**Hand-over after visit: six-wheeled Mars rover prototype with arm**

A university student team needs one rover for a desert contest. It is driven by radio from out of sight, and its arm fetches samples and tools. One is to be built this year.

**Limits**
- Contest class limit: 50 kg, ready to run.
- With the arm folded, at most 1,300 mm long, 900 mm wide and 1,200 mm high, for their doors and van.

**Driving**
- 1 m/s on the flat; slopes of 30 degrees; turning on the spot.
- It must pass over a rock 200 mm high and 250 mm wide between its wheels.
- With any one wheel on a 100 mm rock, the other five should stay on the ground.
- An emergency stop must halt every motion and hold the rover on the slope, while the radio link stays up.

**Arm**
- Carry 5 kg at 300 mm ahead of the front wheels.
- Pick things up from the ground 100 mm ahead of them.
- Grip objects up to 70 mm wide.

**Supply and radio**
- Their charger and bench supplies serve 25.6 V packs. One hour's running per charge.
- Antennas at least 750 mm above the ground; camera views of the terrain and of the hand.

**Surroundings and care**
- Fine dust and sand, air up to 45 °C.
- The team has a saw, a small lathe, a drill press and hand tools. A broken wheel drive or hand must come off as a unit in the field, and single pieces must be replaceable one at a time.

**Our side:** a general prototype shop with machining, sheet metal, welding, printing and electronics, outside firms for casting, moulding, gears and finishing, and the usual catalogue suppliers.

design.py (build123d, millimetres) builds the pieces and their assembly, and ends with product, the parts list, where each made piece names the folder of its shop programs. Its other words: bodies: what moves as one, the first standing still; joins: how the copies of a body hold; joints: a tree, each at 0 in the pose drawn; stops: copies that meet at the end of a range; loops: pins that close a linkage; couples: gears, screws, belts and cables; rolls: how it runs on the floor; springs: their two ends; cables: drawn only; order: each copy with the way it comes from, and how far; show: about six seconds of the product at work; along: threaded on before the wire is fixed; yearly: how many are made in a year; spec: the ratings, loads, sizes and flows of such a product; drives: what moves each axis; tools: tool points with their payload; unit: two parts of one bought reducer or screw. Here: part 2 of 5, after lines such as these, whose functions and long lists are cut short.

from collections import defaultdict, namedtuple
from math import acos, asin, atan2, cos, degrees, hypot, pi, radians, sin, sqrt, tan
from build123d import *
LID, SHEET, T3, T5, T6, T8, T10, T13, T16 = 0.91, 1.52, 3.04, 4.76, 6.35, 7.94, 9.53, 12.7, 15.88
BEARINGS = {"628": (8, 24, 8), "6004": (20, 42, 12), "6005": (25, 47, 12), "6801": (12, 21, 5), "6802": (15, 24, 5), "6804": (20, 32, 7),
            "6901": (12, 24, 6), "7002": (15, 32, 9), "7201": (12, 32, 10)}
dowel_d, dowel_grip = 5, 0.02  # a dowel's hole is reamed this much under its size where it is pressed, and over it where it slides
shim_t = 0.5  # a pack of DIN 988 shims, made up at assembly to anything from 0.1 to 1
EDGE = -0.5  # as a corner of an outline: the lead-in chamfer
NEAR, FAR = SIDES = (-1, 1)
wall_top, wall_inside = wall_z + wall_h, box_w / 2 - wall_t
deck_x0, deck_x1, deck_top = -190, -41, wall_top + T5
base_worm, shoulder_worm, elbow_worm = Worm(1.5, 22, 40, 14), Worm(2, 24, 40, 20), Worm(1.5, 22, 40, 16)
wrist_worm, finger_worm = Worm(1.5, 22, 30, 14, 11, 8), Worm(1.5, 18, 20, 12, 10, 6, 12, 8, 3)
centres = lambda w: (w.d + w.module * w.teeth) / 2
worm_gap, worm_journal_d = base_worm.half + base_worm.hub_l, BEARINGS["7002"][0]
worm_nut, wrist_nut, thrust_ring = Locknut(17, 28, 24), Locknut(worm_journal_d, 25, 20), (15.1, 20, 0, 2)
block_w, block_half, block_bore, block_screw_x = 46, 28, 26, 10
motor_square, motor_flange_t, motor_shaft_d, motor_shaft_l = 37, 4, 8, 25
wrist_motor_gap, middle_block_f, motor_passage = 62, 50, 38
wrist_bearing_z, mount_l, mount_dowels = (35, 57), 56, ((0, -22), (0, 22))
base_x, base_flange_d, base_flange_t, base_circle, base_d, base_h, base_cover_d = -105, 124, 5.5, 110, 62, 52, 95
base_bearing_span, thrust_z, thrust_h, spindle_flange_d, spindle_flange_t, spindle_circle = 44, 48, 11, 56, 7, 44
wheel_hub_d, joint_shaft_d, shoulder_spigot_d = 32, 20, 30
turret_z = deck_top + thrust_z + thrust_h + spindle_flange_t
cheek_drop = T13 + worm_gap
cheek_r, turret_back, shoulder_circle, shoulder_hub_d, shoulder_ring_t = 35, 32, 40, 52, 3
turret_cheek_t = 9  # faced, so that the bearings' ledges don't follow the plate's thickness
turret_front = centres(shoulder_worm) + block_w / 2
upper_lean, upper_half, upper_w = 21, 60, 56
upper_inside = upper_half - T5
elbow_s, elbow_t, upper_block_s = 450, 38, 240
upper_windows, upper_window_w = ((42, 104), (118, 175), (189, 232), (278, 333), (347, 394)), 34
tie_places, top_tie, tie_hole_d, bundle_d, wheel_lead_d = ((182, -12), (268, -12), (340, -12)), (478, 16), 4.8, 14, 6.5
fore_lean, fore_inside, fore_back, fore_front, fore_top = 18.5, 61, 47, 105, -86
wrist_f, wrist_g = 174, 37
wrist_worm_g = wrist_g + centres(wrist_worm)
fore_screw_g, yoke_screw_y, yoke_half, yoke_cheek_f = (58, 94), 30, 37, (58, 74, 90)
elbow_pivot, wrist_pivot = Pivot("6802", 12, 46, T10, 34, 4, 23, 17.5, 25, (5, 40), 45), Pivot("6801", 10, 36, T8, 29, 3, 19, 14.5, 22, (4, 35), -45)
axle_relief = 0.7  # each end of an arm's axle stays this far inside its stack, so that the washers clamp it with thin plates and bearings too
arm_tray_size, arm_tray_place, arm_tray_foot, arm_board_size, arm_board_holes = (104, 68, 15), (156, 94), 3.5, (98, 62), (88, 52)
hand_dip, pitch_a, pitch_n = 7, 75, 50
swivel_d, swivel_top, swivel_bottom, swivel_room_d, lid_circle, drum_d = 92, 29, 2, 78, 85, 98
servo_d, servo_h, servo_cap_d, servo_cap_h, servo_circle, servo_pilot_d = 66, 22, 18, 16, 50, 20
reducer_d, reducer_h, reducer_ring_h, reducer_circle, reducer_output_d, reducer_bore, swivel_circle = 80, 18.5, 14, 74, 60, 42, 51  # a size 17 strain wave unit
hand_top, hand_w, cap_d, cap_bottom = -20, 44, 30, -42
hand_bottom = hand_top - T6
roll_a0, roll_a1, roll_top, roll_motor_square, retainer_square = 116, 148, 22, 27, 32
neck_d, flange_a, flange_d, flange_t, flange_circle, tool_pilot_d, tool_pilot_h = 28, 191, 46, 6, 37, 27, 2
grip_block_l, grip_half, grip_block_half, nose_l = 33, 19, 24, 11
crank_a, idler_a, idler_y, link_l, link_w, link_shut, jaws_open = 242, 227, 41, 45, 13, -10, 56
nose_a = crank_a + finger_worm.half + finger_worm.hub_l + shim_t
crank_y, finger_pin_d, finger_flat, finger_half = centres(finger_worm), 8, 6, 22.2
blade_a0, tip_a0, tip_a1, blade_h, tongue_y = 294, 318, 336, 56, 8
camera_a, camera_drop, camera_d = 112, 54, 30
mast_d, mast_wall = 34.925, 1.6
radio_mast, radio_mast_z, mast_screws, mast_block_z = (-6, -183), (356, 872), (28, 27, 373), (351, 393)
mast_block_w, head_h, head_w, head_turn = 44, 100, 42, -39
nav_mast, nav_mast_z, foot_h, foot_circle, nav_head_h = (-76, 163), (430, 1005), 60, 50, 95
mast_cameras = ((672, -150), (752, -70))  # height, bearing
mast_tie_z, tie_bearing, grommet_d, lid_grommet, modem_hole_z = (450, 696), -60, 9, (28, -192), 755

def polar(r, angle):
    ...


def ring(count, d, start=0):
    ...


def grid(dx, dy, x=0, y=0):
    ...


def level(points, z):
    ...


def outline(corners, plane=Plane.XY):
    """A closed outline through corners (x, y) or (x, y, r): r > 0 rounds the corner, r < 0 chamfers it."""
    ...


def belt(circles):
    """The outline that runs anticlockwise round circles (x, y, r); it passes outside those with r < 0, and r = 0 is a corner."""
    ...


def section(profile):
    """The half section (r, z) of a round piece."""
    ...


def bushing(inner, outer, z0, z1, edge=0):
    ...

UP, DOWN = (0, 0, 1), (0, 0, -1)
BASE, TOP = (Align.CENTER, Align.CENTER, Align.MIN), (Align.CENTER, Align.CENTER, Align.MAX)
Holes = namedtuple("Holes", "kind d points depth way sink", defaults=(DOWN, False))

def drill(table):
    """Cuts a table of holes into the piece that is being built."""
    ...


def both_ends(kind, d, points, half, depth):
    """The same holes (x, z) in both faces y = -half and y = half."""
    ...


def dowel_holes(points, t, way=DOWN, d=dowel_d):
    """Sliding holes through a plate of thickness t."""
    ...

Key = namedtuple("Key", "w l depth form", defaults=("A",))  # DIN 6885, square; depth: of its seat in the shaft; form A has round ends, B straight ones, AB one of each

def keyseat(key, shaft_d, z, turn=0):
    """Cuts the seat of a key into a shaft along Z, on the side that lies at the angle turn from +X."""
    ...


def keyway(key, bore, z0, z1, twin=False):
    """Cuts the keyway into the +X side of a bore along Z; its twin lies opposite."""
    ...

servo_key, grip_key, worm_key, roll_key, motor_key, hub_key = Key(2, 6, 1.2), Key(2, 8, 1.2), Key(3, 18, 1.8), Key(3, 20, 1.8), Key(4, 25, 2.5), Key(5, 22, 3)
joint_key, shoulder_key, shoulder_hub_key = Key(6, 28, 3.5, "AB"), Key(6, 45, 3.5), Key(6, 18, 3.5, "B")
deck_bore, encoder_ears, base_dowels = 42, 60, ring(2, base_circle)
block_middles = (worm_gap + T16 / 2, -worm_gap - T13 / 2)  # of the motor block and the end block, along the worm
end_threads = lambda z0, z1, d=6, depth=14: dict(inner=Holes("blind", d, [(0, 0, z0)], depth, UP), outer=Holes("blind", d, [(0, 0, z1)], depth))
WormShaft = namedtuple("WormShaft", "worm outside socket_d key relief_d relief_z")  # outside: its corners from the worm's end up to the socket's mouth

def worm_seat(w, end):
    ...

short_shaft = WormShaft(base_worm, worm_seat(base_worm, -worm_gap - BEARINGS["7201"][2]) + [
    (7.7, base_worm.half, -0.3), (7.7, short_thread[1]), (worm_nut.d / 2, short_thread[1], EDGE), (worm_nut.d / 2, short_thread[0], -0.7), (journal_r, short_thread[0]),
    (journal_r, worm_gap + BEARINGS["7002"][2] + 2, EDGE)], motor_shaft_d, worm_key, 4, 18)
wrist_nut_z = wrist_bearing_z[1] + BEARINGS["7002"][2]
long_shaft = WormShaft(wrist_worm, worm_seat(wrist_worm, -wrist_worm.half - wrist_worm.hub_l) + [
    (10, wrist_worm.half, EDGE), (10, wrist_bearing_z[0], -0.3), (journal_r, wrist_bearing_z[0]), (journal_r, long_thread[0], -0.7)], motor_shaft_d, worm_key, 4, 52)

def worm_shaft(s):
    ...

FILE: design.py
def make_worm_shaft():
    return worm_shaft(short_shaft)


def make_wrist_worm_shaft():
    return worm_shaft(long_shaft)


# Worms and wheels are bought as matched sets. A wheel is throated; z = 0 is its middle plane, in which a tooth points toward +X
# At the peak torques their flanks bear 400 to 500 MPa by DIN 3996, of the 660 that aluminium bronze stands
wheel_outer_r = lambda w: w.module * (w.teeth / 2 + 1 + w.teeth / 80)


def tooth_flank(w, z, side):
    """One flank of the gap at +X, in the plane z: the envelope of the worm's thread as the wheel turns with it."""
    m, a, pitch_r = w.module, centres(w), w.module * w.teeth / 2
    tip = sqrt((w.d / 2 + 1.25 * m) ** 2 - z ** 2)
    thread = lambda y: (pi / 4 + 0.02) * m - (hypot(y, z) - w.d / 2) * tan(radians(20)) + side * m / 2 * atan2(z, y)

    def angle(r):
        depths = [a - r + (tip - a + r) * (k / 60) ** 2 for k in range(61)]
        reaches = [(y, way * sqrt(max(0, r ** 2 - (a - y) ** 2))) for y in depths for way in (-1, 1)]
        return side * degrees(max(asin(x / r) - (x - thread(y)) / pitch_r for y, x in reaches))

    root, top = a - tip, wheel_outer_r(w) + 0.1 * m
    radii = [root + (top - root) * k / 4 for k in range(5)]
    return [(*polar(r, angle(max(r, root + 0.12 * m))), z) for r in radii]


def tooth_gap(w):
    sections = []
    for z in [(w.face / 2 + 0.2) * k / 3 for k in range(-3, 4)]:
        rising, falling = (tooth_flank(w, z, side) for side in SIDES)
        with BuildLine(mode=Mode.PRIVATE) as rim:
            Spline(*rising)
            Polyline(rising[-1], (wheel_outer_r(w) + w.module, (rising[-1][1] + falling[-1][1]) / 2, z), falling[-1])
            Spline(*reversed(falling))
            Line(falling[0], rising[0])
        sections.append(rim.wire())
    return Solid.make_loft(sections)


def worm_wheel(w, bore, below, above, keys=None, holes={}):
    """below and above: the steps of each face from the rim inward (diameter, distance from the middle plane); keys: the key, and whether it has a twin."""
    def flank(steps, sign):
        corners, z = [(wheel_outer_r(w), sign * w.face / 2)], w.face / 2
        for d, reach in steps:
            corners += [(d / 2, sign * z), (d / 2, sign * reach, -0.3 * (reach > z))]
            z = reach
        return corners + [(bore / 2, sign * z, -0.3)]

    profile, gap = flank(below, -1)[::-1] + flank(above, 1), tooth_gap(w)
    with BuildPart() as wheel:
        revolve(section(profile), Axis.Z)
        Torus(centres(w), w.d / 2 - w.module, mode=Mode.SUBTRACT)
        if keys:
            keyway(keys[0], bore, profile[0][1], profile[-1][1], keys[1])
        drill(holes)
        with PolarLocations(0, w.teeth, 180 / w.teeth):
            add(gap, mode=Mode.SUBTRACT)
    return wheel.part


# A cross block lies from x0 to x1 and between y = -half and half; its top face, z = t, has the bearing seat or the pocket
Block = namedtuple("Block", "x0 x1 half t bearing screws motor yoke sunk", defaults=(False, False, 0))  # sunk: how far the bearing lies below the face
upper_x = (-upper_w / 2 + centres(elbow_worm) - elbow_t, block_w / 2)
fore_x = (wrist_worm_g - fore_front, wrist_worm_g - fore_back)
plain_screws, upper_screws, fore_screws = (-block_screw_x, block_screw_x), (-15, 13), tuple(wrist_worm_g - g for g in fore_screw_g)
motor_block = Block(-block_w / 2, block_w / 2, block_half, T16, "7002", plain_screws, motor=True)
end_block = Block(-block_w / 2, block_w / 2, block_half, T13, "7201", plain_screws)
upper_motor_block = Block(*upper_x, upper_inside, T16, "7002", upper_screws, motor=True)
upper_end_block = Block(*upper_x, upper_inside, T16, "7201", upper_screws)
upper_cross_block = Block(*upper_x, upper_inside, T16, None, upper_screws)
fore_middle_block = Block(*fore_x, fore_inside, T16, None, fore_screws, yoke=True)
fore_end_block = Block(*fore_x, fore_inside, T16, "7002", fore_screws, motor=True, yoke=True, sunk=wrist_bearing_z[0] - worm_gap)
fore_top_block = Block(*fore_x, fore_inside, T16, None, fore_screws)
pocket_floor = 3


def block_holes(b):
    table = both_ends("blind", 5, [(x, b.t / 2) for x in b.screws], b.half, 8.5 if b.half == block_half else 9)
    if b.bearing:  # dowels in the plane of the worm's axis set the mesh and take its thrust
        table.update({f"dowel {name}": holes for name, holes in both_ends("pin", dowel_d - dowel_grip, [(0, b.t / 2)], b.half, 8).items()})
    if b.motor:
        table["motor"] = Holes("blind", 4, level(grid(motor_square, motor_square), 0), 9, UP)
    if b.sunk:
        table["mount"] = Holes("ream", dowel_d - dowel_grip, level(mount_dowels, b.t), b.t)
    if b.yoke:
        table["yoke"] = Holes("blind", 5, [(b.x1, side * yoke_screw_y, b.t / 2) for side in SIDES], 9, (-1, 0, 0))
    return table


def block_outline(b):
    return outline([(b.x0, -b.half), (b.x1, -b.half), (b.x1, b.half), (b.x0, b.half)])


def block_pocket(b):
    x0, x1, y = b.x0 + 4, b.x1 - 4, 22 if b.yoke else b.half - 16
    return outline([(x0, -y, 8), (x1, -y, 8), (x1, y, 8), (x0, y, 8)])


def cross_block(b):
    with BuildPart() as block:
        extrude(block_outline(b), amount=b.t, dir=UP)
        if b.bearing:
            with Locations((0, 0, b.t)):
                Cylinder(BEARINGS[b.bearing][1] / 2, BEARINGS[b.bearing][2] + b.sunk, align=TOP, mode=Mode.SUBTRACT)
                Cylinder(block_bore / 2, b.t, align=TOP, mode=Mode.SUBTRACT)
            chamfer(block.edges().filter_by(GeomType.CIRCLE).group_by(Axis.Z)[-1], -EDGE)
        else:
            extrude(Pos(0, 0, pocket_floor) * block_pocket(b), amount=b.t, dir=UP, mode=Mode.SUBTRACT)
        if b is fore_middle_block:
            Cylinder(motor_passage / 2, b.t, align=BASE, mode=Mode.SUBTRACT)
        drill(block_holes(b))
    return block.part


def make_worm_motor_block():
    return cross_block(motor_block)


def make_worm_end_block():
    return cross_block(end_block)


def make_upper_motor_block():
    return cross_block(upper_motor_block)


def make_upper_end_block():
    return cross_block(upper_end_block)


def make_upper_cross_block():
    return cross_block(upper_cross_block)


def make_fore_middle_block():
    return cross_block(fore_middle_block)


def make_fore_end_block():
    return cross_block(fore_end_block)


def make_fore_top_block():
    return cross_block(fore_top_block)


# The base worm's two blocks hang under the deck, and a plate ties their lower edges; its Y runs along the worm
block_tie_holes = dict(blocks=Holes("clear", 5, [(x, y, 0) for x in plain_screws for y in block_middles], T5, UP, sink=True),
                       dowels=dowel_holes([(0, y, 0) for y in block_middles], T5, UP))


def block_tie_blank():
    with BuildSketch() as blank:
        with Locations((0, (T16 - T13) / 2)):
            RectangleRounded(block_w, 2 * worm_gap + T13 + T16, 3)
        RectangleRounded(block_w - 24, 2 * worm_gap - 12, 8, mode=Mode.SUBTRACT)
    return blank.sketch


def make_block_tie_plate():
    with BuildPart() as plate:
        extrude(block_tie_blank(), amount=T5)
        drill(block_tie_holes)
    return plate.part


# The wrist motor's mount has 0 on its block, where two dowels locate it; its seat takes the upper bearing and the motor's pilot
mount_h, mount_floor = wrist_motor_gap - worm_gap, wrist_bearing_z[1] - worm_gap - T16
mount_holes = dict(screws=Holes("clear", 4, level(grid(motor_square, motor_square), mount_h), mount_h), dowels=dowel_holes(level(mount_dowels, mount_h), mount_h),
                   nut=Holes("drill", 5, [(-block_w / 2, 0, wrist_nut_z + wrist_nut.h / 2 - worm_gap - T16)], 8, (1, 0, 0)))  # a key reaches the nut's locking screw


def mount_outline():
    x, y = block_w / 2, mount_l / 2
    return outline([(x, y, 2), (-x, y, 2), (-x, -y, 2), (x, -y, 2)])


def make_wrist_motor_mount():
    with BuildPart() as mount:
        extrude(mount_outline(), amount=mount_h, dir=UP)
        Cylinder(block_bore / 2, mount_h, align=BASE, mode=Mode.SUBTRACT)
        with Locations((0, 0, mount_floor)):
            Cylinder(BEARINGS["7002"][1] / 2, mount_h, align=BASE, mode=Mode.SUBTRACT)
        chamfer(mount.edges().filter_by(GeomType.CIRCLE).group_by(Axis.Z)[-1].sort_by(SortBy.RADIUS)[-1], -EDGE)
        drill(mount_holes)
    return mount.part


# ================================================================ base and turret; 0 is the deck's top
base_seat_r, base_cover_screws = BEARINGS["6005"][1] / 2, ring(3, 55, 30)
base_profile = [(base_seat_r, 0, EDGE), (base_flange_d / 2, 0, EDGE), (base_flange_d / 2, base_flange_t, EDGE), (base_d / 2, base_flange_t, 2), (base_d / 2, base_h, EDGE), (21.25, base_h, EDGE),
                (21.25, thrust_z), (17, thrust_z), (17, base_bearing_span + 1), (20.5, base_bearing_span + 1), (20.5, base_bearing_span), (base_seat_r, base_bearing_span)]
base_holes = dict(deck=Holes("clear", 4, level(ring(6, base_circle, 30), base_flange_t), base_flange_t), cover=Holes("blind", 3, level(base_cover_screws, base_h), 7),
                  dowels=dowel_holes(level(base_dowels, base_flange_t), base_flange_t))


def make_base_housing():
    with BuildPart() as housing:
        revolve(section(base_profile), Axis.Z)
        drill(base_holes)
    return housing.part


base_spacer_profile = bushing(41, 2 * base_seat_r - 0.2, 0, base_bearing_span - 2 * BEARINGS["6005"][2], EDGE)


def make_base_spacer():
    with BuildPart() as spacer:
        revolve(section(base_spacer_profile), Axis.Z)
    return spacer.part


spindle_sleeve_profile = bushing(BEARINGS["6005"][0] + 0.2, 30, 0, base_bearing_span - 2 * BEARINGS["6005"][2], EDGE)


def make_spindle_sleeve():  # it backs the upper bearing's inner ring
    with BuildPart() as sleeve:
        revolve(section(spindle_sleeve_profile), Axis.Z)
    return sleeve.part


base_cover_t = 2.5
base_cover_holes = dict(housing=Holes("clear", 3, level(base_cover_screws, base_h + base_cover_t), base_cover_t))


def make_base_cover():
    r, top = base_cover_d / 2, base_h + base_cover_t
    with BuildPart() as cover:
        revolve(section([(r - base_cover_t, base_flange_t + 0.3), (r, base_flange_t + 0.3), (r, top, 1.5), (22.5, top), (22.5, base_h), (r - base_cover_t, base_h)]), Axis.Z)
        with PolarLocations(r, 6, 30):
            with Locations((0, 0, base_h - 4)):
                Box(4 * base_cover_t, 14, 3, mode=Mode.SUBTRACT)
        drill(base_cover_holes)
    return cover.part


base_worm_z = -T5 - block_half
spindle_end, spindle_top = base_worm_z - base_worm.face / 2 + 0.5, turret_z - deck_top
spindle_key_z, spindle_pilot_d, spindle_shoulder = spindle_end + 0.2 + joint_key.l / 2, 16, -0.1  # the wheel is clamped on this shoulder, just clear of the lower bearing
# The keyseat runs out at the end: the spindle is lowered into the meshed wheel, the key slides in after it, and the end washer shuts it in
spindle_seat = (joint_key._replace(l=joint_key.l + joint_key.w), spindle_key_z - joint_key.w / 2)
spindle_profile = [(0, spindle_end), (joint_shaft_d / 2 - 0.01, spindle_end, EDGE), (joint_shaft_d / 2 - 0.01, spindle_shoulder), (12.5, spindle_shoulder, EDGE), (12.5, thrust_z + thrust_h),
                   (spindle_flange_d / 2, thrust_z + thrust_h, EDGE), (spindle_flange_d / 2, spindle_top, EDGE), (spindle_pilot_d / 2 - 0.02, spindle_top),
                   (spindle_pilot_d / 2 - 0.02, spindle_top + 4, EDGE), (0, spindle_top + 4)]
spindle_screws = ring(4, spindle_circle, 45)
spindle_holes = dict(end=Holes("blind", 6, [(0, 0, spindle_end)], 14, UP), turret=Holes("tap", 5, level(spindle_screws, spindle_top), spindle_flange_t))


def make_spindle():
    with BuildPart() as spindle:
        revolve(section(spindle_profile), Axis.Z)
        keyseat(spindle_seat[0], joint_shaft_d, spindle_seat[1])
        drill(spindle_holes)
    return spindle.part


def make_base_wheel():
    return worm_wheel(base_worm, joint_shaft_d, [], [(wheel_hub_d, spindle_shoulder - base_worm_z)], (joint_key, False))


cheek_screw_x, turret_half = (-26, 24), block_half + turret_cheek_t
turret_holes = dict(spindle=Holes("clear", 5, level(spindle_screws, T10), T10, sink=True), pilot=Holes("ream", spindle_pilot_d, [(0, 0, T10)], T10),
                    cheeks=Holes("clear", 5, [(x, side * (block_half + turret_cheek_t / 2), 0) for x in cheek_screw_x for side in SIDES], T10, UP, sink=True))


def turret_blank():
    half = [(turret_back + 2, turret_half + 2, 6), (-turret_front + 28, turret_half + 2, 20), (-turret_front, block_half - 8, 10)]
    return outline(half + [(x, -y, r) for x, y, r in reversed(half)])


def make_turret_plate():
    with BuildPart() as plate:
        extrude(turret_blank(), amount=T10, dir=UP)
        drill(turret_holes)
    return plate.part


# A turret cheek has its origin on the shoulder's axis; its seat opens outward, toward z = turret_cheek_t on the near one and z = 0 on the far one
cheek_bore, wheel_guard_screws = 28, [polar(30, angle) for angle in (-30, 60)]


def turret_cheek_holes(side):
    face, way = (turret_cheek_t, DOWN) if side == NEAR else (0, UP)
    table = dict(plate=Holes("blind", 5, [(x, -cheek_drop, turret_cheek_t / 2) for x in cheek_screw_x], 12, (0, 1, 0)),
                 blocks=Holes("clear", 5, [(x - centres(shoulder_worm), y, face) for x in plain_screws for y in block_middles], turret_cheek_t, way),
                 dowels=dowel_holes([(-centres(shoulder_worm), y, face) for y in block_middles], turret_cheek_t, way),
                 guard=Holes("clear", 3, level(wheel_guard_screws, face), turret_cheek_t, way, sink=True))
    if side == FAR:
        table["encoder"] = Holes("tap", 3, level(ring(2, encoder_ears), face), turret_cheek_t, way)
    return table


def turret_cheek_blank():
    top = worm_gap + T16
    return belt([(-turret_front, -cheek_drop, 0), (turret_back, -cheek_drop, 0), (0, 0, cheek_r), (-centres(shoulder_worm) + 16, top - 6, 6), (-turret_front + 4, top - 4, 4)])


def turret_cheek(side):
    _, seat_d, seat_w = BEARINGS["6804"]
    with BuildPart() as cheek:
        extrude(turret_cheek_blank(), amount=turret_cheek_t, dir=UP)
        Cylinder(cheek_bore / 2, turret_cheek_t, align=BASE, mode=Mode.SUBTRACT)
        with Locations((0, 0, turret_cheek_t - seat_w if side == NEAR else 0)):
            Cylinder(seat_d / 2, seat_w, align=BASE, mode=Mode.SUBTRACT)
        chamfer([e for e in cheek.edges().filter_by(GeomType.CIRCLE).group_by(Axis.Z)[-1 if side == NEAR else 0] if abs(e.radius - seat_d / 2) < 0.01], -EDGE)
        drill(turret_cheek_holes(side))
    return cheek.part


def make_near_turret_cheek():
    return turret_cheek(NEAR)


def make_far_turret_cheek():
    return turret_cheek(FAR)


# Two guards shut the shoulder's worm and wheel in between the cheeks
wheel_guard_r, wheel_guard_wall, wheel_guard_arc, wheel_guard_boss = (24, 45.5), 2, (-50, 128), 9
wheel_guard_holes = {name: Holes("drill", 4, level(wheel_guard_screws, side * block_half), 7.5, (0, 0, -side)) for name, side in (("near", 1), ("far", -1))}


def make_wheel_guard():
    (r0, r1), (start, end), inside = wheel_guard_r, wheel_guard_arc, block_half - wheel_guard_wall
    half = [(r1 - wheel_guard_wall, inside), (r0, inside), (r0, block_half), (r1, block_half, 1.5)]
    with BuildPart() as guard:
        revolve(section(half + [(c[0], -c[1], *c[2:]) for c in reversed(half)]).rotate(Axis.Z, start), Axis.Z, end - start)
        with Locations(*[p for side in SIDES for p in level(wheel_guard_screws, side * (block_half - wheel_guard_boss / 2))]):
            Cylinder(4.5, wheel_guard_boss)
        drill(wheel_guard_holes)
    return guard.part


# The worm's guard has 0 on its front face, level with the shoulder's axis
worm_guard_half, worm_guard_lip, worm_guard_r = 45, 22, 1.5
worm_guard_screws = [(y, LID + worm_guard_r + block_w / 2 - block_screw_x) for y in block_middles]
worm_guard_holes = {name: Holes("clear", 5, [(side * (turret_half + LID), y, z) for y, z in worm_guard_screws], LID, (-side, 0, 0)) for name, side in (("near", -1), ("far", 1))}


def make_worm_guard():
    half = [(turret_half + LID, 0, worm_guard_r + LID), (turret_half + LID, worm_guard_lip, 0), (turret_half, worm_guard_lip, 0), (turret_half, LID, worm_guard_r)]
    with BuildPart() as guard:
        extrude(outline(half + [(-x, z, r) for x, z, r in reversed(half)], Plane.XZ), amount=worm_guard_half, both=True)
        drill(worm_guard_holes)
    return guard.part


shoulder_hub_y = turret_half + shoulder_ring_t
shoulder_hub_l, shoulder_wheel_half = upper_half - shoulder_hub_y, turret_half - BEARINGS["6804"][2] - shoulder_ring_t - shim_t
# End screws clamp hubs, rings, inner rings and wheel in one stack; the shims beside the wheel centre it on the worm, and leave the bearings 0.05 of end play
shoulder_shaft_half = upper_half - axle_relief
shoulder_hub_key_z = shoulder_shaft_half - 0.2 - shoulder_hub_key.l / 2
shoulder_shaft_profile = [(0, -shoulder_shaft_half), (joint_shaft_d / 2, -shoulder_shaft_half, EDGE), (joint_shaft_d / 2, shoulder_shaft_half, EDGE), (0, shoulder_shaft_half)]
shoulder_shaft_holes = end_threads(-shoulder_shaft_half, shoulder_shaft_half)
# The wheel and each hub have two keys, opposite each other; the hubs' seats run out at the shaft's ends
shoulder_seats = [(shoulder_key, 0)] + [(shoulder_hub_key._replace(l=shoulder_hub_key.l + 8), side * (shoulder_hub_key_z + 1)) for side in SIDES]


def make_shoulder_shaft():
    with BuildPart() as shaft:
        revolve(section(shoulder_shaft_profile), Axis.Z)
        for key, z in shoulder_seats:
            for turn in (0, 180):
                keyseat(key, joint_shaft_d, z, turn)
        drill(shoulder_shaft_holes)
    return shaft.part


shoulder_web = (62, 4)  # the rim's inner diameter, and half the web's thickness


def make_shoulder_wheel():
    return worm_wheel(shoulder_worm, joint_shaft_d, *2 * [[shoulder_web, (wheel_hub_d, shoulder_wheel_half)]], (shoulder_key, True))


shoulder_ring_profile = bushing(joint_shaft_d + 0.1, 23.5, 0, shoulder_ring_t)


def make_shoulder_ring():
    with BuildPart() as spacer:
        revolve(section(shoulder_ring_profile), Axis.Z)
    return spacer.part


shoulder_screws = ring(4, shoulder_circle, 45)
shoulder_hub_face = upper_inside - shoulder_hub_y
shoulder_hub_profile = [(joint_shaft_d / 2 + 0.01, 0, EDGE), (wheel_hub_d / 2, 0, EDGE), (wheel_hub_d / 2, shoulder_hub_face - 7), (shoulder_hub_d / 2, shoulder_hub_face - 7, EDGE),
                        (shoulder_hub_d / 2, shoulder_hub_face, EDGE), (shoulder_spigot_d / 2 - 0.02, shoulder_hub_face), (shoulder_spigot_d / 2 - 0.02, shoulder_hub_l, EDGE),
                        (joint_shaft_d / 2 + 0.01, shoulder_hub_l, EDGE)]
shoulder_hub_holes = dict(arm=Holes("tap", 5, level(shoulder_screws, shoulder_hub_face), 7))


def make_shoulder_hub():
    with BuildPart() as hub:
        revolve(section(shoulder_hub_profile), Axis.Z)
        keyway(shoulder_hub_key, joint_shaft_d, 0, shoulder_hub_l, twin=True)
        drill(shoulder_hub_holes)
    return hub.part


# ================================================================ upper arm and forearm
elbow_worm_t = elbow_t - centres(elbow_worm)
upper_block_places = (upper_block_s + T16 / 2, elbow_s - worm_gap - T16 / 2, elbow_s + worm_gap + T16 / 2)


def upper_plate_holes(side):
    face, way = (T5, DOWN) if side == NEAR else (0, UP)
    table = dict(hub=Holes("clear", 5, level(shoulder_screws, face), T5, way), dowels=dowel_holes([(s, elbow_worm_t, face) for s in upper_block_places[1:]], T5, way),
                 axle=Holes("ream", BEARINGS["6802"][0] + 0.03, [(elbow_s, elbow_t, face)], T5, way),
                 blocks=Holes("clear", 5, [(s, elbow_worm_t + x, face) for s in upper_block_places for x in upper_screws], T5, way, sink=True))
    if side == NEAR:
        table["ties"] = Holes("drill", tie_hole_d, level(tie_places + (top_tie,), face), T5, way)
    return table


def upper_plate_blank():
    half, top = upper_w / 2, elbow_s + worm_gap + T16
    with BuildSketch() as blank:
        add(belt([(0, 0, half), (top - 6, 6 - half, 6), (top - 6, half - 14, 6), (elbow_s, elbow_t, 17), (elbow_s - 70, half + 60, -60)]))
        for start, end in upper_windows:
            with Locations(((start + end) / 2, 0)):
                SlotOverall(end - start, upper_window_w, mode=Mode.SUBTRACT)
        with Locations((elbow_s, -6)):
            SlotOverall(44, 24, mode=Mode.SUBTRACT)
    return blank.sketch


def upper_plate(side):
    with BuildPart() as plate:
        extrude(upper_plate_blank(), amount=T5, dir=UP)
        Cylinder(shoulder_spigot_d / 2, T5, align=BASE, mode=Mode.SUBTRACT)
        drill(upper_plate_holes(side))
    return plate.part


def make_near_upper_plate():
    return upper_plate(NEAR)


def make_far_upper_plate():
    return upper_plate(FAR)


# At elbow and wrist the axle slides through spacer, inner ring, distance sleeve, inner ring and spacer; its end screws clamp them in one stack
def axle_profile(pivot, half):
    r = BEARINGS[pivot.bearing][0] / 2 - 0.01
    return [(0, -half), (r, -half, EDGE), (r, half, EDGE), (0, half)]


def spacer_profile(pivot, inside):
    return bushing(BEARINGS[pivot.bearing][0] + 0.1, pivot.spacer_d, 0, inside - pivot.hub_half - pivot.cheek_t)


def bearing_gap(pivot):
    return 2 * (pivot.hub_half + pivot.cheek_t - BEARINGS[pivot.bearing][2])


def distance_profile(pivot):
    return bushing(BEARINGS[pivot.bearing][0] + 0.1, pivot.spacer_d, -bearing_gap(pivot) / 2, bearing_gap(pivot) / 2)


def pivot_hub_profile(pivot):
    """It centres the wheel between the cheeks; the outer rings are pressed home against its ends, so it is as long as the sleeve."""
    seat, end, band = BEARINGS[pivot.bearing][1], bearing_gap(pivot) / 2, pivot.hub_half - 0.05
    half = [(pivot.bore / 2 - 0.02, band), (seat / 2 - 0.02, band), (seat / 2 - 0.02, end, -0.3), (seat / 2 - 2, end, -0.3)]
    return [(c[0], -c[1], *c[2:]) for c in reversed(half)] + half


def pivot_dowels(pivot):
    """Two dowels through wheel and cheeks carry the joint's torque."""
    return ring(2, pivot.circle, -pivot.ear_angle)


def flanged_wheel_holes(pivot):
    return dict(cheeks=Holes("tap", pivot.screw, level(ring(4, pivot.circle), pivot.hub_half), 2 * pivot.hub_half),
                dowels=Holes("ream", pivot.dowel[0] - dowel_grip, level(pivot_dowels(pivot), pivot.hub_half), 2 * pivot.hub_half))


fore_half = fore_inside + T5
elbow_sleeve_profile, wrist_sleeve_profile = distance_profile(elbow_pivot), distance_profile(wrist_pivot)
elbow_hub_profile, wrist_hub_profile = pivot_hub_profile(elbow_pivot), pivot_hub_profile(wrist_pivot)
elbow_axle_half, wrist_axle_half = upper_half - axle_relief, fore_half - axle_relief
elbow_axle_profile, elbow_axle_holes = axle_profile(elbow_pivot, elbow_axle_half), end_threads(-elbow_axle_half, elbow_axle_half)
wrist_axle_profile, wrist_axle_holes = axle_profile(wrist_pivot, wrist_axle_half), end_threads(-wrist_axle_half, wrist_axle_half)
elbow_spacer_profile, wrist_spacer_profile = spacer_profile(elbow_pivot, upper_inside), spacer_profile(wrist_pivot, fore_inside)


def make_elbow_axle():
    with BuildPart() as axle:
        revolve(section(elbow_axle_profile), Axis.Z)
        drill(elbow_axle_holes)
    return axle.part


def make_wrist_axle():
    with BuildPart() as axle:
        revolve(section(wrist_axle_profile), Axis.Z)
        drill(wrist_axle_holes)
    return axle.part


def make_elbow_spacer():
    with BuildPart() as spacer:
        revolve(section(elbow_spacer_profile), Axis.Z)
    return spacer.part


def make_wrist_spacer():
    with BuildPart() as spacer:
        revolve(section(wrist_spacer_profile), Axis.Z)
    return spacer.part


def make_elbow_sleeve():
    with BuildPart() as sleeve:
        revolve(section(elbow_sleeve_profile), Axis.Z)
    return sleeve.part


def make_wrist_sleeve():
    with BuildPart() as sleeve:
        revolve(section(wrist_sleeve_profile), Axis.Z)
    return sleeve.part


def make_elbow_hub():
    with BuildPart() as hub:
        revolve(section(elbow_hub_profile), Axis.Z)
    return hub.part


def make_wrist_hub():
    with BuildPart() as hub:
        revolve(section(wrist_hub_profile), Axis.Z)
    return hub.part


def flanged_wheel(w, pivot):
    return worm_wheel(w, pivot.bore, *2 * [[(pivot.hub_d, pivot.hub_half)]], holes=flanged_wheel_holes(pivot))


def make_elbow_wheel():
    return flanged_wheel(elbow_worm, elbow_pivot)


def make_wrist_wheel():
    return flanged_wheel(wrist_worm, wrist_pivot)


def pivot_holes(pivot):
    t = pivot.cheek_t
    return dict(seat=Holes("ream", BEARINGS[pivot.bearing][1], [(0, 0, t)], t), wheel=Holes("clear", pivot.screw, level(ring(4, pivot.circle), t), t),
                dowels=dowel_holes(level(pivot_dowels(pivot), t), t, d=pivot.dowel[0]), encoder=Holes("tap", 3, level(ring(2, pivot.circle, pivot.ear_angle), t), t))


yoke_g, yoke_f = fore_back - T5, (middle_block_f, wrist_f - worm_gap)
elbow_cheek_holes = dict(pivot_holes(elbow_pivot), yoke=Holes("blind", 5, [(f, -yoke_g, T10 / 2) for f in yoke_cheek_f], 9, (0, 1, 0)))


def elbow_cheek_blank():
    """It curves round the upper arm's top block, and leaves room for the swivel."""
    return belt([(0, 0, elbow_pivot.boss_r), (30, -34, -12), (yoke_f[0], -yoke_g, 0), (100, -yoke_g, 0), (96, -31, 4), (88, 12, -38)])


def make_elbow_cheek():
    with BuildPart() as cheek:
        extrude(elbow_cheek_blank(), amount=T10, dir=UP)
        drill(elbow_cheek_holes)
    return cheek.part


# The yoke plate's X is the forearm's; its top face lies on the forearm's blocks
fore_block_places = (fore_top + T16 / 2, yoke_f[0] + T16 / 2, yoke_f[1] - T16 / 2)

yoke_holes = dict(cheeks=Holes("clear", 5, [(f, side * (elbow_pivot.hub_half + T10 / 2), T5) for f in yoke_cheek_f for side in SIDES], T5, sink=True),
                  blocks=Holes("clear", 5, [(f, side * yoke_screw_y, 0) for f in fore_block_places[1:] for side in SIDES], T5, UP))


def yoke_blank():
    with BuildSketch() as blank:
        with Locations((sum(yoke_f) / 2, 0)):
            RectangleRounded(yoke_f[1] - yoke_f[0], 2 * yoke_half, 4)
        with Locations((yoke_f[1] - 26, 0)):
            RectangleRounded(26, 38, 8, mode=Mode.SUBTRACT)
    return blank.sketch


def make_yoke_plate():
    with BuildPart() as plate:
        extrude(yoke_blank(), amount=T5)
        drill(yoke_holes)
    return plate.part


tray_screws, fore_tie = ((122, -79), (160, -88)), (fore_block_places[1], -sum(fore_screw_g) / 2)
fore_plate_holes = dict(blocks=Holes("clear", 5, [(f, -g, T5) for f in fore_block_places for g in fore_screw_g], T5),
                        axle=Holes("ream", BEARINGS["6801"][0] + 0.03, [(wrist_f, -wrist_g, T5)], T5), tray=Holes("tap", 4, level(tray_screws, T5), T5),
                        tie=Holes("drill", tie_hole_d, [(*fore_tie, T5)], T5), dowel=dowel_holes([(fore_block_places[2], -wrist_worm_g, T5)], T5))


def fore_plate_blank():
    with BuildSketch() as blank:
        add(belt([(fore_top + 3, 3 - fore_front, 3), (yoke_f[1], 20 - fore_front, 20), (wrist_f + 6, -72, 12), (wrist_f, -wrist_g, 16),
                  (wrist_f - 52, 30 - fore_back, -30), (fore_top + 3, -fore_back - 3, 3)]))
        for start, end, w in ((fore_top + 22, yoke_f[0] - 6, 42), (yoke_f[0] + 22, yoke_f[1] - 28, 34)):
            with Locations(((start + end) / 2, -(fore_back + fore_front) / 2)):
                RectangleRounded(end - start, w, 10, mode=Mode.SUBTRACT)
    return blank.sketch


def make_fore_plate():
    with BuildPart() as plate:
        extrude(fore_plate_blank(), amount=T5, dir=UP)
        drill(fore_plate_holes)
    return plate.part


tray_wall, tray_post_h = 2, 6
tray_feet = [(f - arm_tray_place[0], y + arm_tray_place[1]) for f, y in tray_screws]
arm_tray_holes = dict(plate=Holes("clear", 4, level(tray_feet, arm_tray_foot + tray_wall), arm_tray_foot + tray_wall),
                      inserts=Holes("drill", 4, level(grid(*arm_board_holes), arm_tray_foot + tray_wall + tray_post_h), tray_post_h))


def make_arm_tray():
    l, w, h = arm_tray_size
    with BuildPart() as tray:
        with BuildSketch(Plane.XY.offset(arm_tray_foot)):
            RectangleRounded(l, w, 3)
        extrude(amount=h)
        with BuildSketch(Plane.XY.offset(arm_tray_foot + tray_wall)):
            Rectangle(l - 2 * tray_wall, w - 2 * tray_wall)
        extrude(amount=h, mode=Mode.SUBTRACT)
        with Locations(*tray_feet):
            Cylinder(6, arm_tray_foot, align=BASE)
        with Locations(*level(grid(*arm_board_holes), arm_tray_foot + tray_wall)):
            Cylinder(4.5, tray_post_h, align=BASE)
        drill(arm_tray_holes)
    return tray.part


# ================================================================ wrist
# A wrist cheek has its origin on the pitch axis, X forward and Y up
wrist_cheek_a, cheek_sole = (-6, 30), swivel_top - pitch_n
wrist_cheek_holes = dict(pivot_holes(wrist_pivot), lid=Holes("blind", 4, [(a - pitch_a, cheek_sole, T8 / 2) for a in wrist_cheek_a], 7, (0, 1, 0)))


def wrist_cheek_blank():
    return belt([(0, 0, wrist_pivot.boss_r), (-50, 33, -40), (-15 - pitch_a + 4, cheek_sole + 9, 4), (-15 - pitch_a, cheek_sole, 0), (-20, cheek_sole, 0)])


def make_wrist_cheek():
    with BuildPart() as cheek:
        extrude(wrist_cheek_blank(), amount=T8, dir=UP)
        drill(wrist_cheek_holes)
    return cheek.part


lid_screws, lid_bottom = ring(4, lid_circle, 45), swivel_top - T5
swivel_lid_holes = dict(housing=Holes("clear", 3, level(lid_screws, T5), T5, sink=True), servo=Holes("drill", servo_cap_d + 0.5, [(0, 0, T5)], T5),
                        cheeks=Holes("clear", 4, [(a, side * (wrist_pivot.hub_half + T8 / 2), 0) for a in wrist_cheek_a for side in SIDES], T5, UP, sink=True))


def swivel_lid_blank():
    with BuildSketch() as blank:
        Circle(swivel_d / 2)
    return blank.sketch


def make_swivel_lid():
    with BuildPart() as lid:
        extrude(swivel_lid_blank(), amount=T5)
        drill(swivel_lid_holes)
    return lid.part


# The servo stands on the housing's floor; the reducer hangs under it, and its cross-roller bearing carries the hand
reducer_top = hand_top + reducer_h
swivel_floor, swivel_ledge, swivel_lip = reducer_top + 3, reducer_top + 8, reducer_top - 2
swivel_profile = [(servo_pilot_d / 2, reducer_top, EDGE), (reducer_d / 2 + 0.02, reducer_top), (reducer_d / 2 + 0.02, swivel_lip, EDGE), (reducer_d / 2 + 3, swivel_lip, EDGE),
                  (reducer_d / 2 + 3, swivel_bottom), (swivel_d / 2, swivel_bottom, EDGE), (swivel_d / 2, lid_bottom), (swivel_room_d / 2, lid_bottom, EDGE), (swivel_room_d / 2, swivel_ledge),
                  (servo_d / 2 + 0.5, swivel_ledge), (servo_d / 2 + 0.5, swivel_floor), (servo_pilot_d / 2, swivel_floor, EDGE)]
servo_screws, reducer_screws, swivel_screws = ring(4, servo_circle), ring(8, reducer_circle, 22.5), ring(6, swivel_circle)
swivel_side_holes = {f"side {angle}": Holes("tap", d, [(*polar(swivel_d / 2, angle), 13)], (swivel_d - swivel_room_d) / 2 + 0.5, (*polar(-1, angle), 0)) for d, angle in ((5, 20), (3, 60))}
swivel_holes = dict(swivel_side_holes, lid=Holes("blind", 3, level(lid_screws, lid_bottom), 7), servo=Holes("clear", 3, level(servo_screws, reducer_top), swivel_floor - reducer_top, UP, sink=True),
                    reducer=Holes("tap", 3, level(reducer_screws, reducer_top), swivel_ledge - reducer_top, UP))


def make_swivel_housing():
    with BuildPart() as housing:
        revolve(section(swivel_profile), Axis.Z)
        drill(swivel_holes)
    return housing.part


cap_flange, cap_spigot_r, cap_hollow_r = hand_bottom - 3, reducer_bore / 2 - 0.02, cap_d / 2 - 3
swivel_cap_profile = [(0, cap_bottom), (cap_d / 2, cap_bottom, 6), (cap_d / 2, cap_flange), (reducer_output_d / 2, cap_flange, EDGE), (reducer_output_d / 2, hand_bottom),
                      (cap_spigot_r, hand_bottom), (cap_spigot_r, hand_top + 2, EDGE), (cap_spigot_r - 3, hand_top + 2), (cap_spigot_r - 3, hand_bottom), (cap_hollow_r, hand_bottom),
                      (cap_hollow_r, cap_bottom + 5), (0, cap_bottom + 5)]
swivel_cap_holes = dict(reducer=Holes("clear", 4, level(swivel_screws, cap_flange), 3, UP))


def make_swivel_cap():
    with BuildPart() as cap:
        revolve(section(swivel_cap_profile), Axis.Z)
        drill(swivel_cap_holes)
    return cap.part


drum_screws, roll_screws, bracket_screws = ring(3, drum_d - 8, 60), [(roll_a0 + 16, side * (hand_w / 2 - 6)) for side in SIDES], ((camera_a - 22, 0), (camera_a - 6, 0))
drum_holes, drum_seam = dict(inserts=Holes("drill", 4, level(drum_screws, 0), 7, UP)), 0.8


def make_drum():
    """The grey skirt round the swivel's reducer."""
    h = 1 - hand_top
    with BuildPart() as drum:
        revolve(section(bushing(drum_d - 5, drum_d, 0, h)), Axis.Z)
        with Locations(*drum_screws):
            Cylinder(3.8, h - 6, align=BASE)
        with Locations((0, drum_d / 2)):
            Box(drum_seam, 2 * drum_seam, h, align=BASE, mode=Mode.SUBTRACT)
        drill(drum_holes)
    return drum.part


hand_plate_holes = dict(cap=Holes("clear", 4, level(swivel_screws, 0), T6, UP), drum=Holes("clear", 3, level(drum_screws, 0), T6, UP),
                        roll=Holes("clear", 5, level(roll_screws, 0), T6, UP, sink=True), camera=Holes("clear", 3, level(bracket_screws, T6), T6))


def hand_plate_blank():
    with BuildSketch() as blank:
        add(belt([(0, 0, drum_d / 2), (80, -hand_w / 2 - 40, -40), (roll_a1, -hand_w / 2, 0), (roll_a1, hand_w / 2, 0), (80, hand_w / 2 + 40, -40)]))
        Circle(reducer_bore / 2 + 0.1, mode=Mode.SUBTRACT)
    return blank.sketch


def make_hand_plate():
    with BuildPart() as plate:
        extrude(hand_plate_blank(), amount=T6, dir=UP)
        drill(hand_plate_holes)
    return plate.part


# The roll housing, its retainer and the neck have Z forward along the roll axis, Y up, and 0 at the housing's rear face, the retainer at its own
roll_l, roll_bore, roll_seat_z = roll_a1 - roll_a0, 29, 6
roll_housing_holes = dict(motor=Holes("blind", 3, level(grid(roll_motor_square, roll_motor_square), 0), 7, UP),
                          retainer=Holes("blind", 3, level(grid(retainer_square + 3, retainer_square), roll_l), 7),
                          plate=Holes("blind", 5, [(y, hand_top, a - roll_a0) for a, y in roll_screws], 7.5, (0, 1, 0)))


def roll_outline():
    return outline([(-hand_w / 2, hand_top), (hand_w / 2, hand_top), (hand_w / 2, roll_top, 3), (-hand_w / 2, roll_top, 3)])


def make_roll_housing():
    with BuildPart() as housing:
        extrude(roll_outline(), amount=roll_l, dir=UP)
        Cylinder(roll_bore / 2, roll_l, align=BASE, mode=Mode.SUBTRACT)
        with Locations((0, 0, roll_seat_z)):
            Cylinder(BEARINGS["6804"][1] / 2, roll_l, align=BASE, mode=Mode.SUBTRACT)
        chamfer(housing.edges().filter_by(GeomType.CIRCLE).group_by(Axis.Z)[-1].sort_by(SortBy.RADIUS)[-1], -EDGE)
        drill(roll_housing_holes)
    return housing.part


roll_spacer_profile = bushing(roll_bore, BEARINGS["6804"][1] - 0.1, 0, roll_l - roll_seat_z - 2 * BEARINGS["6804"][2])


def make_roll_spacer():  # it holds the two bearings 19 apart
    with BuildPart() as spacer:
        revolve(section(roll_spacer_profile), Axis.Z)
    return spacer.part


retainer_holes = dict(housing=Holes("clear", 3, level(grid(retainer_square + 3, retainer_square), T3), T3))


def retainer_blank():
    with BuildSketch() as blank:
        add(roll_outline())
        Circle(neck_d / 2 + 0.5, mode=Mode.SUBTRACT)
    return blank.sketch


def make_roll_retainer():
    with BuildPart() as retainer:
        extrude(retainer_blank(), amount=T3, dir=UP)
        drill(retainer_holes)
    return retainer.part


neck_end, grip_motor_d, grip_motor_l, grip_motor_z, grip_shaft_d, roll_shaft_d, roll_shaft_l = flange_a - roll_a0, 22, 56, 21, 6, 8, 25
neck_start, neck_floor, neck_keyway_end = roll_seat_z - 3, neck_end + grip_motor_z - grip_motor_l - 2, roll_shaft_l + 1
neck_profile = [(0, neck_keyway_end), (roll_shaft_d / 2, neck_keyway_end), (roll_shaft_d / 2, neck_start, EDGE), (10, neck_start, EDGE), (10, roll_seat_z - 1.5), (9.5, roll_seat_z - 1.5),
                (9.5, roll_seat_z), (10, roll_seat_z), (10, roll_l), (11.75, roll_l), (11.75, roll_l + 3.5), (neck_d / 2, roll_l + 3.5, EDGE), (neck_d / 2, neck_end - flange_t),
                (flange_d / 2, neck_end - flange_t, EDGE), (flange_d / 2, neck_end, EDGE), (tool_pilot_d / 2 - 0.02, neck_end), (tool_pilot_d / 2 - 0.02, neck_end + tool_pilot_h - 0.2, EDGE),
                (grip_motor_d / 2 + 0.25, neck_end + tool_pilot_h - 0.2, EDGE), (grip_motor_d / 2 + 0.25, neck_floor), (0, neck_floor)]
tool_screws, tool_dowel, tool_dowel_d = ring(4, flange_circle, 45), (flange_circle / 2, 0), 4  # the tool flange: a pilot, a dowel, and four M4 from behind
neck_holes = dict(flange=Holes("clear", 4, level(tool_screws, neck_end), flange_t), dowel=Holes("ream", tool_dowel_d + dowel_grip, [(*tool_dowel, neck_end)], flange_t),
                  relief=Holes("well", 12, [(0, 0, neck_floor)], neck_floor - neck_keyway_end))
neck_lead_z = neck_floor + 8
neck_slot = Key(6, 2 * (neck_end - neck_lead_z) - 16, (flange_d - grip_motor_d) / 2 + 1)  # for the grip motor's lead, open to the mouth
neck_slot_z = neck_lead_z + (neck_slot.l - neck_slot.w) / 2


def make_neck():
    with BuildPart() as neck:
        revolve(section(neck_profile), Axis.Z)
        keyway(roll_key, roll_shaft_d, neck_start, neck_keyway_end)
        keyseat(neck_slot, flange_d, neck_slot_z, -90)
        drill(neck_holes)
    return neck.part


camera_l, bracket_w = 34, 36
bracket_holes = dict(inserts=Holes("drill", 4, [(a - camera_a, y, 0) for a, y in bracket_screws], 7))


def make_camera_bracket():
    """It hangs from the hand plate, z = 0, and rings the camera."""
    with BuildPart() as bracket:
        with BuildSketch(Plane.YZ):
            with Locations((0, -camera_drop / 2)):
                Rectangle(bracket_w - 8, camera_drop)
            with Locations((0, -camera_drop)):
                Circle(bracket_w / 2)
                Circle(camera_d / 2 + 0.15, mode=Mode.SUBTRACT)
        extrude(amount=-28)
        drill(bracket_holes)
    return bracket.part


# ================================================================ gripper
# Its two blocks have Z forward, Y up, and 0 at their rear faces
grip_motor_screws, plate_screw_y, plate_screw_a = ring(4, 18), 17, 10
grip_wall, grip_pocket_d, rear_bearing, nose_bearing = 3.5, 22.2, "6901", "628"  # a ball bearing at each end of the worm's shaft takes the wheels' push, along it and across
grip_block_holes = dict(both_ends("blind", 3, [(side * (plate_screw_y + 2), plate_screw_a) for side in SIDES], grip_half, 6),
                        flange=Holes("blind", 4, level(tool_screws, 0), 11, UP), dowel=Holes("pin", tool_dowel_d - dowel_grip, [(*tool_dowel, 0)], 7, UP),
                        shaft=Holes("drill", 10, [(0, 0, grip_motor_z + grip_wall)], grip_wall + 1), motor=Holes("clear", 2, level(grip_motor_screws, grip_motor_z + grip_wall), grip_wall + 1))


def grip_block_outline():
    return outline([(x, y, 0) for x, y in ((-grip_block_half, -grip_half), (grip_block_half, -grip_half), (grip_block_half, grip_half), (-grip_block_half, grip_half))])


def make_grip_block():
    with BuildPart() as block:
        extrude(grip_block_outline(), amount=grip_block_l, dir=UP)
        Cylinder(grip_motor_d / 2 + 0.25, grip_motor_z, align=BASE, mode=Mode.SUBTRACT)
        Cylinder(tool_pilot_d / 2, tool_pilot_h, align=BASE, mode=Mode.SUBTRACT)
        with Locations((0, 0, grip_block_l)):
            Cylinder(grip_pocket_d / 2, grip_block_l - grip_motor_z - grip_wall, align=TOP, mode=Mode.SUBTRACT)
            Cylinder(BEARINGS[rear_bearing][1] / 2, BEARINGS[rear_bearing][2], align=TOP, mode=Mode.SUBTRACT)
        chamfer(block.edges().filter_by(GeomType.CIRCLE).group_by(Axis.Z)[-1], -EDGE)
        drill(grip_block_holes)
    return block.part


nose_half, nose_screw_y, nose_relief_d = 15, 10.5, 18
nose_holes = both_ends("blind", 3, [(side * nose_screw_y, nose_l / 2) for side in SIDES], grip_half, 7)


def nose_outline():
    return outline([(-nose_half, -grip_half), (nose_half, -grip_half), (nose_half, grip_half), (-nose_half, grip_half)])


def make_nose_block():
    with BuildPart() as block:
        extrude(nose_outline(), amount=nose_l, dir=UP)
        Cylinder(nose_relief_d / 2, BEARINGS[nose_bearing][2] + 1, align=BASE, mode=Mode.SUBTRACT)
        Cylinder(BEARINGS[nose_bearing][1] / 2, BEARINGS[nose_bearing][2], align=BASE, mode=Mode.SUBTRACT)
        chamfer(block.edges().filter_by(GeomType.CIRCLE).group_by(Axis.Z)[0], -EDGE)
        drill(nose_holes)
    return block.part


# The finger worm's shaft has 0 at the mesh and Z toward the gearmotor
finger_collar_z = crank_a - flange_a - grip_block_l
finger_shaft = WormShaft(finger_worm, worm_seat(finger_worm, crank_a - nose_a - BEARINGS[nose_bearing][2]) + [
    (7.5, finger_worm.half, -0.3), (7.5, finger_collar_z, -0.3), (BEARINGS[rear_bearing][0] / 2, finger_collar_z),
    (BEARINGS[rear_bearing][0] / 2, finger_collar_z + BEARINGS[rear_bearing][2] + 1.5, EDGE)], grip_shaft_d, grip_key, 4, 15)


def make_finger_shaft():
    return worm_shaft(finger_shaft)


# Plates, jaws, blades and tips keep the hand's X, the plates and jaws its Y too, with x = 0 at the tool flange
finger_pivots = ((crank_a - flange_a, crank_y), (idler_a - flange_a, idler_y))
jaw_pivots = [(x + polar(link_l, link_shut)[0], y + polar(link_l, link_shut)[1]) for x, y in finger_pivots]
grip_plate_screws = [(plate_screw_a, side * (plate_screw_y + 2)) for side in SIDES]
grip_plate_holes = dict(blocks=Holes("clear", 3, level(grip_plate_screws, T3), T3),
                        nose=Holes("clear", 3, [(nose_a + nose_l / 2 - flange_a, side * nose_screw_y, T3) for side in SIDES], T3, sink=True),
                        pins=Holes("ream", finger_pin_d, [(x, side * y, T3) for x, y in finger_pivots for side in SIDES], T3))


def grip_plate_blank():
    x, y = finger_pivots[1]
    nose = nose_a + nose_l - flange_a
    return belt([(2, 2 - grip_block_half, 2), (x, -y, 8), (nose - 3, 3 - nose_half, 3), (nose - 3, nose_half - 3, 3), (x, y, 8), (2, grip_block_half - 2, 2)])


def make_grip_plate():
    with BuildPart() as plate:
        extrude(grip_plate_blank(), amount=T3, dir=UP)
        drill(grip_plate_holes)
    return plate.part


pin_end, cross_pin_n, finger_hub_d = finger_half + T3 - 0.2, 10, 14
finger_pin_profile = [(0, -pin_end), (finger_pin_d / 2 - 0.02, -pin_end, -0.3), (finger_pin_d / 2 - 0.02, pin_end, -0.3), (0, pin_end)]
finger_pin_holes = end_threads(-pin_end, pin_end, 4, 9)
crank_pin_holes = dict(finger_pin_holes, wheel=Holes("ream", 3, [(0, finger_pin_d / 2, cross_pin_n)], finger_pin_d, (0, -1, 0)))


def finger_pin(holes):
    with BuildPart() as pin:
        revolve(section(finger_pin_profile), Axis.Z)
        with Locations(*[(0, side * (finger_flat - 0.05 + 2) / 2, end * (finger_half + 2)) for side in SIDES for end in SIDES]):
            Box(finger_pin_d, 2, 4, mode=Mode.SUBTRACT)
        drill(holes)
    return pin.part


def make_finger_pin():
    return finger_pin(finger_pin_holes)


def make_crank_pin():
    return finger_pin(crank_pin_holes)


finger_wheel_turn = 13.5  # from its link, so that both wheels mesh with the worm when the jaws are shut
finger_wheel_holes = dict(pin=Holes("ream", 3, [(*polar(finger_hub_d / 2, 90 - finger_wheel_turn), cross_pin_n)], finger_hub_d, (*polar(-1, 90 - finger_wheel_turn), 0)))


def make_finger_wheel():
    return worm_wheel(finger_worm, finger_pin_d, [], [(finger_hub_d, cross_pin_n + 4)], holes=finger_wheel_holes)


link_heel = (crank_y - link_w / 2) / sin(radians(link_shut + jaws_open))  # the two cranks' heels meet when the jaws are open


def link_blank(heel):
    with BuildSketch() as flats:
        Circle(finger_pin_d / 2 + 0.05)
        Rectangle(2 * finger_pin_d, finger_flat + 0.05, mode=Mode.INTERSECT)
    with BuildSketch() as blank:
        SlotCenterPoint(((link_l - heel) / 2, 0), (link_l, 0), link_w)
        with Locations((0, 0), (link_l, 0)):
            add(flats.sketch, mode=Mode.SUBTRACT)
    return blank.sketch


def make_finger_link():
    with BuildPart() as link:
        extrude(link_blank(link_heel), amount=T3)
    return link.part


def make_idler_link():
    with BuildPart() as link:
        extrude(link_blank(0), amount=T3)
    return link.part


jaw_half, jaw_gap, blade_screw_x = grip_half + T3, 1.5, blade_a0 - flange_a + 12
blade_screws = [(blade_screw_x, n) for n in (-13, 13)]
jaw_holes = dict(pins=Holes("ream", finger_pin_d, level(jaw_pivots, jaw_half), 2 * jaw_half), blade=Holes("tap", 4, [(x, tongue_y, n) for x, n in blade_screws], tongue_y - jaw_gap, (0, -1, 0)))


jaw_root, jaw_end, jaw_step = blade_a0 - flange_a - 0.3, tip_a0 - flange_a - 2, 13


def jaw_corners(step_r=0):
    (x0, y0), (x1, y1) = jaw_pivots
    return [(x0 + 2, jaw_gap, 3), (jaw_end, jaw_gap), (jaw_end, tongue_y), (jaw_root, tongue_y, step_r), (jaw_root, tongue_y + jaw_step, 2), (x1 + 4, y1 + 7, 6), (x1 - 7, y1 + 7, 6), (x1 - 7, y1 - 4, 4)]


def make_jaw():
    with BuildPart() as jaw:
        extrude(outline(jaw_corners()), amount=jaw_half, both=True)
        drill(jaw_holes)
    return jaw.part


# A blade has X forward, Y along the finger pins, and z = 0 on the jaw's tongue
blade_x0, blade_x1, tip_x0, tip_x1 = blade_a0 - flange_a + 1.5, tip_a1 - flange_a - 3, tip_a0 - flange_a, tip_a1 - flange_a
blade_holes = dict(jaw=Holes("clear", 4, level(blade_screws, T6), T6, sink=True))
tang_h, jaw_pad_t = blade_h - 6, 2
grip_z = jaw_pad_t + 0.1 - tongue_y


def blade_blank():
    half = [(blade_x0, blade_h / 2, 3), (tip_x0, blade_h / 2, 0), (tip_x0, tang_h / 2, 0), (blade_x1, tang_h / 2, 2)]
    return outline(half + [(x, -y, r) for x, y, r in reversed(half)])


def make_blade():
    with BuildPart() as blade:
        extrude(blade_blank(), amount=T6, dir=UP)
        drill(blade_holes)
    return blade.part


def make_jaw_tip():
    """A cap on the blade's tang; it carries the pad."""
    with BuildPart() as tip:
        with Locations((tip_x0, 0, grip_z)):
            Box(tip_x1 - tip_x0, blade_h, T6 + 2.5 - grip_z, align=(Align.MIN, Align.CENTER, Align.MIN))
        fillet(tip.edges().filter_by(Axis.Z).group_by(Axis.X)[-1], 3)
        chamfer(tip.faces().sort_by(Axis.Z)[-1].edges().sort_by(Axis.X)[-1], 1.5)
        with Locations((tip_x0, 0, -0.1)):
            Box(blade_x1 - tip_x0 + 0.3, tang_h + 0.3, T6 + 0.2, align=(Align.MIN, Align.CENTER, Align.MIN), mode=Mode.SUBTRACT)
    return tip.part


def jaw_pad_blank():
    with BuildSketch() as blank:
        with Locations(((tip_x0 + tip_x1) / 2, 0)):
            RectangleRounded(tip_x1 - tip_x0 - 1, blade_h - 2, 3)
    return blank.sketch


def make_jaw_pad():
    with BuildPart() as pad:
        extrude(jaw_pad_blank(), amount=jaw_pad_t)
    return pad.part


# ================================================================ masts
camera_studs = lambda: [(*polar(mast_d / 2, bearing), z - radio_mast_z[0], bearing) for z, bearing in mast_cameras]
radio_mast_holes = {f"camera {k + 1}": Holes("drill", 5, [(x, y, z)], mast_wall + 1, (*polar(-1, bearing), 0)) for k, (x, y, z, bearing) in enumerate(camera_studs())}
radio_mast_holes["lead"] = Holes("drill", grommet_d, [(0, mast_d / 2, modem_hole_z - radio_mast_z[0])], mast_wall + 1, (0, -1, 0))


def mast(span, holes):
    with BuildPart() as tube:
        revolve(section(bushing(mast_d - 2 * mast_wall, mast_d, 0, span[1] - span[0])), Axis.Z)
        drill(holes)
    return tube.part


def make_radio_mast():
    return mast(radio_mast_z, radio_mast_holes)


def make_navigation_mast():
    return mast(nav_mast_z, {})


mast_plate_holes = dict(wall=Holes("clear", 5, level(grid(*mast_screws[:2]), T5), T5))


def mast_plate_blank():
    with BuildSketch() as blank:
        RectangleRounded(mast_block_w + 2, 48, 6)
    return blank.sketch


def make_mast_plate():
    with BuildPart() as plate:
        extrude(mast_plate_blank(), amount=T5)
        drill(mast_plate_holes)
    return plate.part


# The mast block has its origin on the mast's axis
mast_block_h, mast_block_back, mast_socket_d, mast_socket_z = mast_block_z[1] - mast_block_z[0], -wall_inside - radio_mast[1], mast_d + 0.1, radio_mast_z[0] - mast_block_z[0]
mast_block_holes = dict(wall=Holes("blind", 5, [(x, mast_block_back, z - mast_block_z[0]) for x, z in grid(*mast_screws[:2], 0, mast_screws[2])], 10, (0, 1, 0)),
                        set=Holes("tap", 6, [(0, 25, z) for z in (14, 33)], 9, (0, -1, 0)), lead=Holes("drill", 20, [(0, 0, 0)], mast_socket_z, UP))


def mast_block_outline():
    return outline([(-mast_block_w / 2, mast_block_back), (mast_block_w / 2, mast_block_back), (mast_block_w / 2, 25, 14), (-mast_block_w / 2, 25, 14)])


def make_mast_block():
    with BuildPart() as block:
        extrude(mast_block_outline(), amount=mast_block_h, dir=UP)
        with Locations((0, 0, mast_socket_z)):
            Cylinder(mast_socket_d / 2, mast_block_h, align=BASE, mode=Mode.SUBTRACT)
        drill(mast_block_holes)
    return block.part


foot_socket_z, foot_collar, foot_groove = nav_mast_z[0] - deck_top, (38, 60), (42, 44)
foot_profile = [(12, 0, EDGE), (30, 0, EDGE), (30, 5), (20, 5), (20, foot_collar[0]), (foot_collar[1] / 2, foot_collar[0]), (foot_collar[1] / 2, foot_groove[0]),
                (28.5, foot_groove[0]), (28.5, foot_groove[1]), (foot_collar[1] / 2, foot_groove[1]), (foot_collar[1] / 2, foot_h, -2),
                (mast_socket_d / 2, foot_h, EDGE), (mast_socket_d / 2, foot_socket_z), (12, foot_socket_z)]
foot_holes = dict(deck=Holes("tap", 4, level(ring(4, foot_circle, 45), 0), 5, UP),
                  set=Holes("tap", 6, [(foot_collar[1] / 2, 0, foot_h - 11)], 14, (-1, 0, 0)))


def make_mast_foot():
    with BuildPart() as foot:
        revolve(section(foot_profile), Axis.Z)
        drill(foot_holes)
    return foot.part


# The radio head has 0 at the mast's top; the video transmitter hangs on its -Y face, the modem on its +X face
head_top, head_screw_z, antenna_x = 4, (-45, -85), 6
head_holes = dict(video=Holes("drill", 4, [(-17, -head_w / 2 - 4, z) for z in head_screw_z], 6, (0, 1, 0)), modem=Holes("drill", 4, [(head_w / 2 + 4, 17, z) for z in head_screw_z], 6, (-1, 0, 0)),
                  antenna=Holes("clear", 8, [(antenna_x, 0, head_top)], head_top))


def make_radio_head():
    with BuildPart() as head:
        with BuildSketch(Plane.XY.offset(head_top)):
            with Locations((2, -2)):
                RectangleRounded(head_w + 4, head_w + 4, 1.5)
        extrude(amount=-head_h - head_top)
        Cylinder(mast_d / 2 + 0.15, head_h, align=TOP, mode=Mode.SUBTRACT)
        with Locations((-head_w / 2, head_w / 2, -head_h / 2 - 8)):
            Box(26, 26, head_h - 44, mode=Mode.SUBTRACT)
        drill(head_holes)
    return head.part


nav_screw_z = (-20, -60)
nav_head_holes = dict(receiver=Holes("drill", 4, [(mast_d / 2 + 14, 0, z) for z in nav_screw_z], 6, (-1, 0, 0)), lead=Holes("drill", 8, [(0, 0, 8)], 8))


def make_navigation_head():
    with BuildPart() as head:
        with BuildSketch(Plane.XY.offset(8)):
            Circle(mast_d / 2 + 3)
            Rectangle(mast_d / 2 + 14, 22, align=(Align.MIN, Align.CENTER))
        extrude(amount=-nav_head_h)
        Cylinder(mast_d / 2 + 0.15, nav_head_h, align=TOP, mode=Mode.SUBTRACT)
        drill(nav_head_holes)
    return head.part


# ================================================================ standard parts
def socket(d, top, depth):
    with BuildSketch(Plane.XY.offset(top), mode=Mode.PRIVATE) as hexagon:
        RegularPolygon(d / 2, 6, major_radius=False)
    extrude(hexagon.sketch, amount=-depth, mode=Mode.SUBTRACT)


STANDARD = {"Cap": "ISO4762", "Button": "ISO7380", "Countersunk": "ISO10642", "Set": "ISO4026"}


def make_screw(style, d, l):
    tip = [(0, -l), (d / 2, -l, -0.1 * d)]
    with BuildPart() as screw:
        if style == "Cap":
            r = {2: 3.8, 3: 5.5, 4: 7, 5: 8.5, 6: 10}[d] / 2
            revolve(section(tip + [(d / 2, 0), (r, 0), (r, d, -0.08 * d), (0, d)]), Axis.Z)
            socket({2: 1.5, 3: 2.5, 4: 3, 5: 4, 6: 5}[d], d, 0.55 * d)
        elif style == "Button":
            r, h = {3: 5.7, 4: 7.6, 5: 9.5, 6: 10.5, 8: 14, 10: 17.5}[d] / 2, 0.55 * d
            revolve(section(tip + [(d / 2, 0), (r, 0), (r, 0.3 * h), (0.55 * r, h, 0.4 * d), (0, h)]), Axis.Z)
            socket({3: 2, 4: 2.5, 5: 3, 6: 4, 8: 5, 10: 6}[d], h, 0.65 * h)
        elif style == "Countersunk":
            revolve(section(tip + [(d / 2, -0.62 * d), (1.12 * d, 0), (0, 0)]), Axis.Z)
            socket({3: 2, 4: 2.5, 5: 3, 6: 4}[d], 0, 0.4 * d)
        else:
            revolve(section(tip + [(d / 2, 0), (0, 0)]), Axis.Z)
            socket(d / 2, 0, 0.39 * min(d, l))
    return screw.part


def make_nut(d, flats, h):
    with BuildPart() as nut:
        with BuildSketch():
            RegularPolygon(flats / 2, 6, major_radius=False)
            Circle(d / 2, mode=Mode.SUBTRACT)
        extrude(amount=h)
    return nut.part


def make_locknut(n):
    """A slotted nut with a locking screw, which is left out."""
    with BuildPart() as nut:
        revolve(section([(n.d / 2, 0), (n.face / 2, 0), (n.outer / 2, 1), (n.outer / 2, n.h - 1), (n.face / 2, n.h), (n.d / 2, n.h)]), Axis.Z)
        with PolarLocations(n.outer / 2, 4):
            Box(4, 4, n.h, align=BASE, mode=Mode.SUBTRACT)
    return nut.part
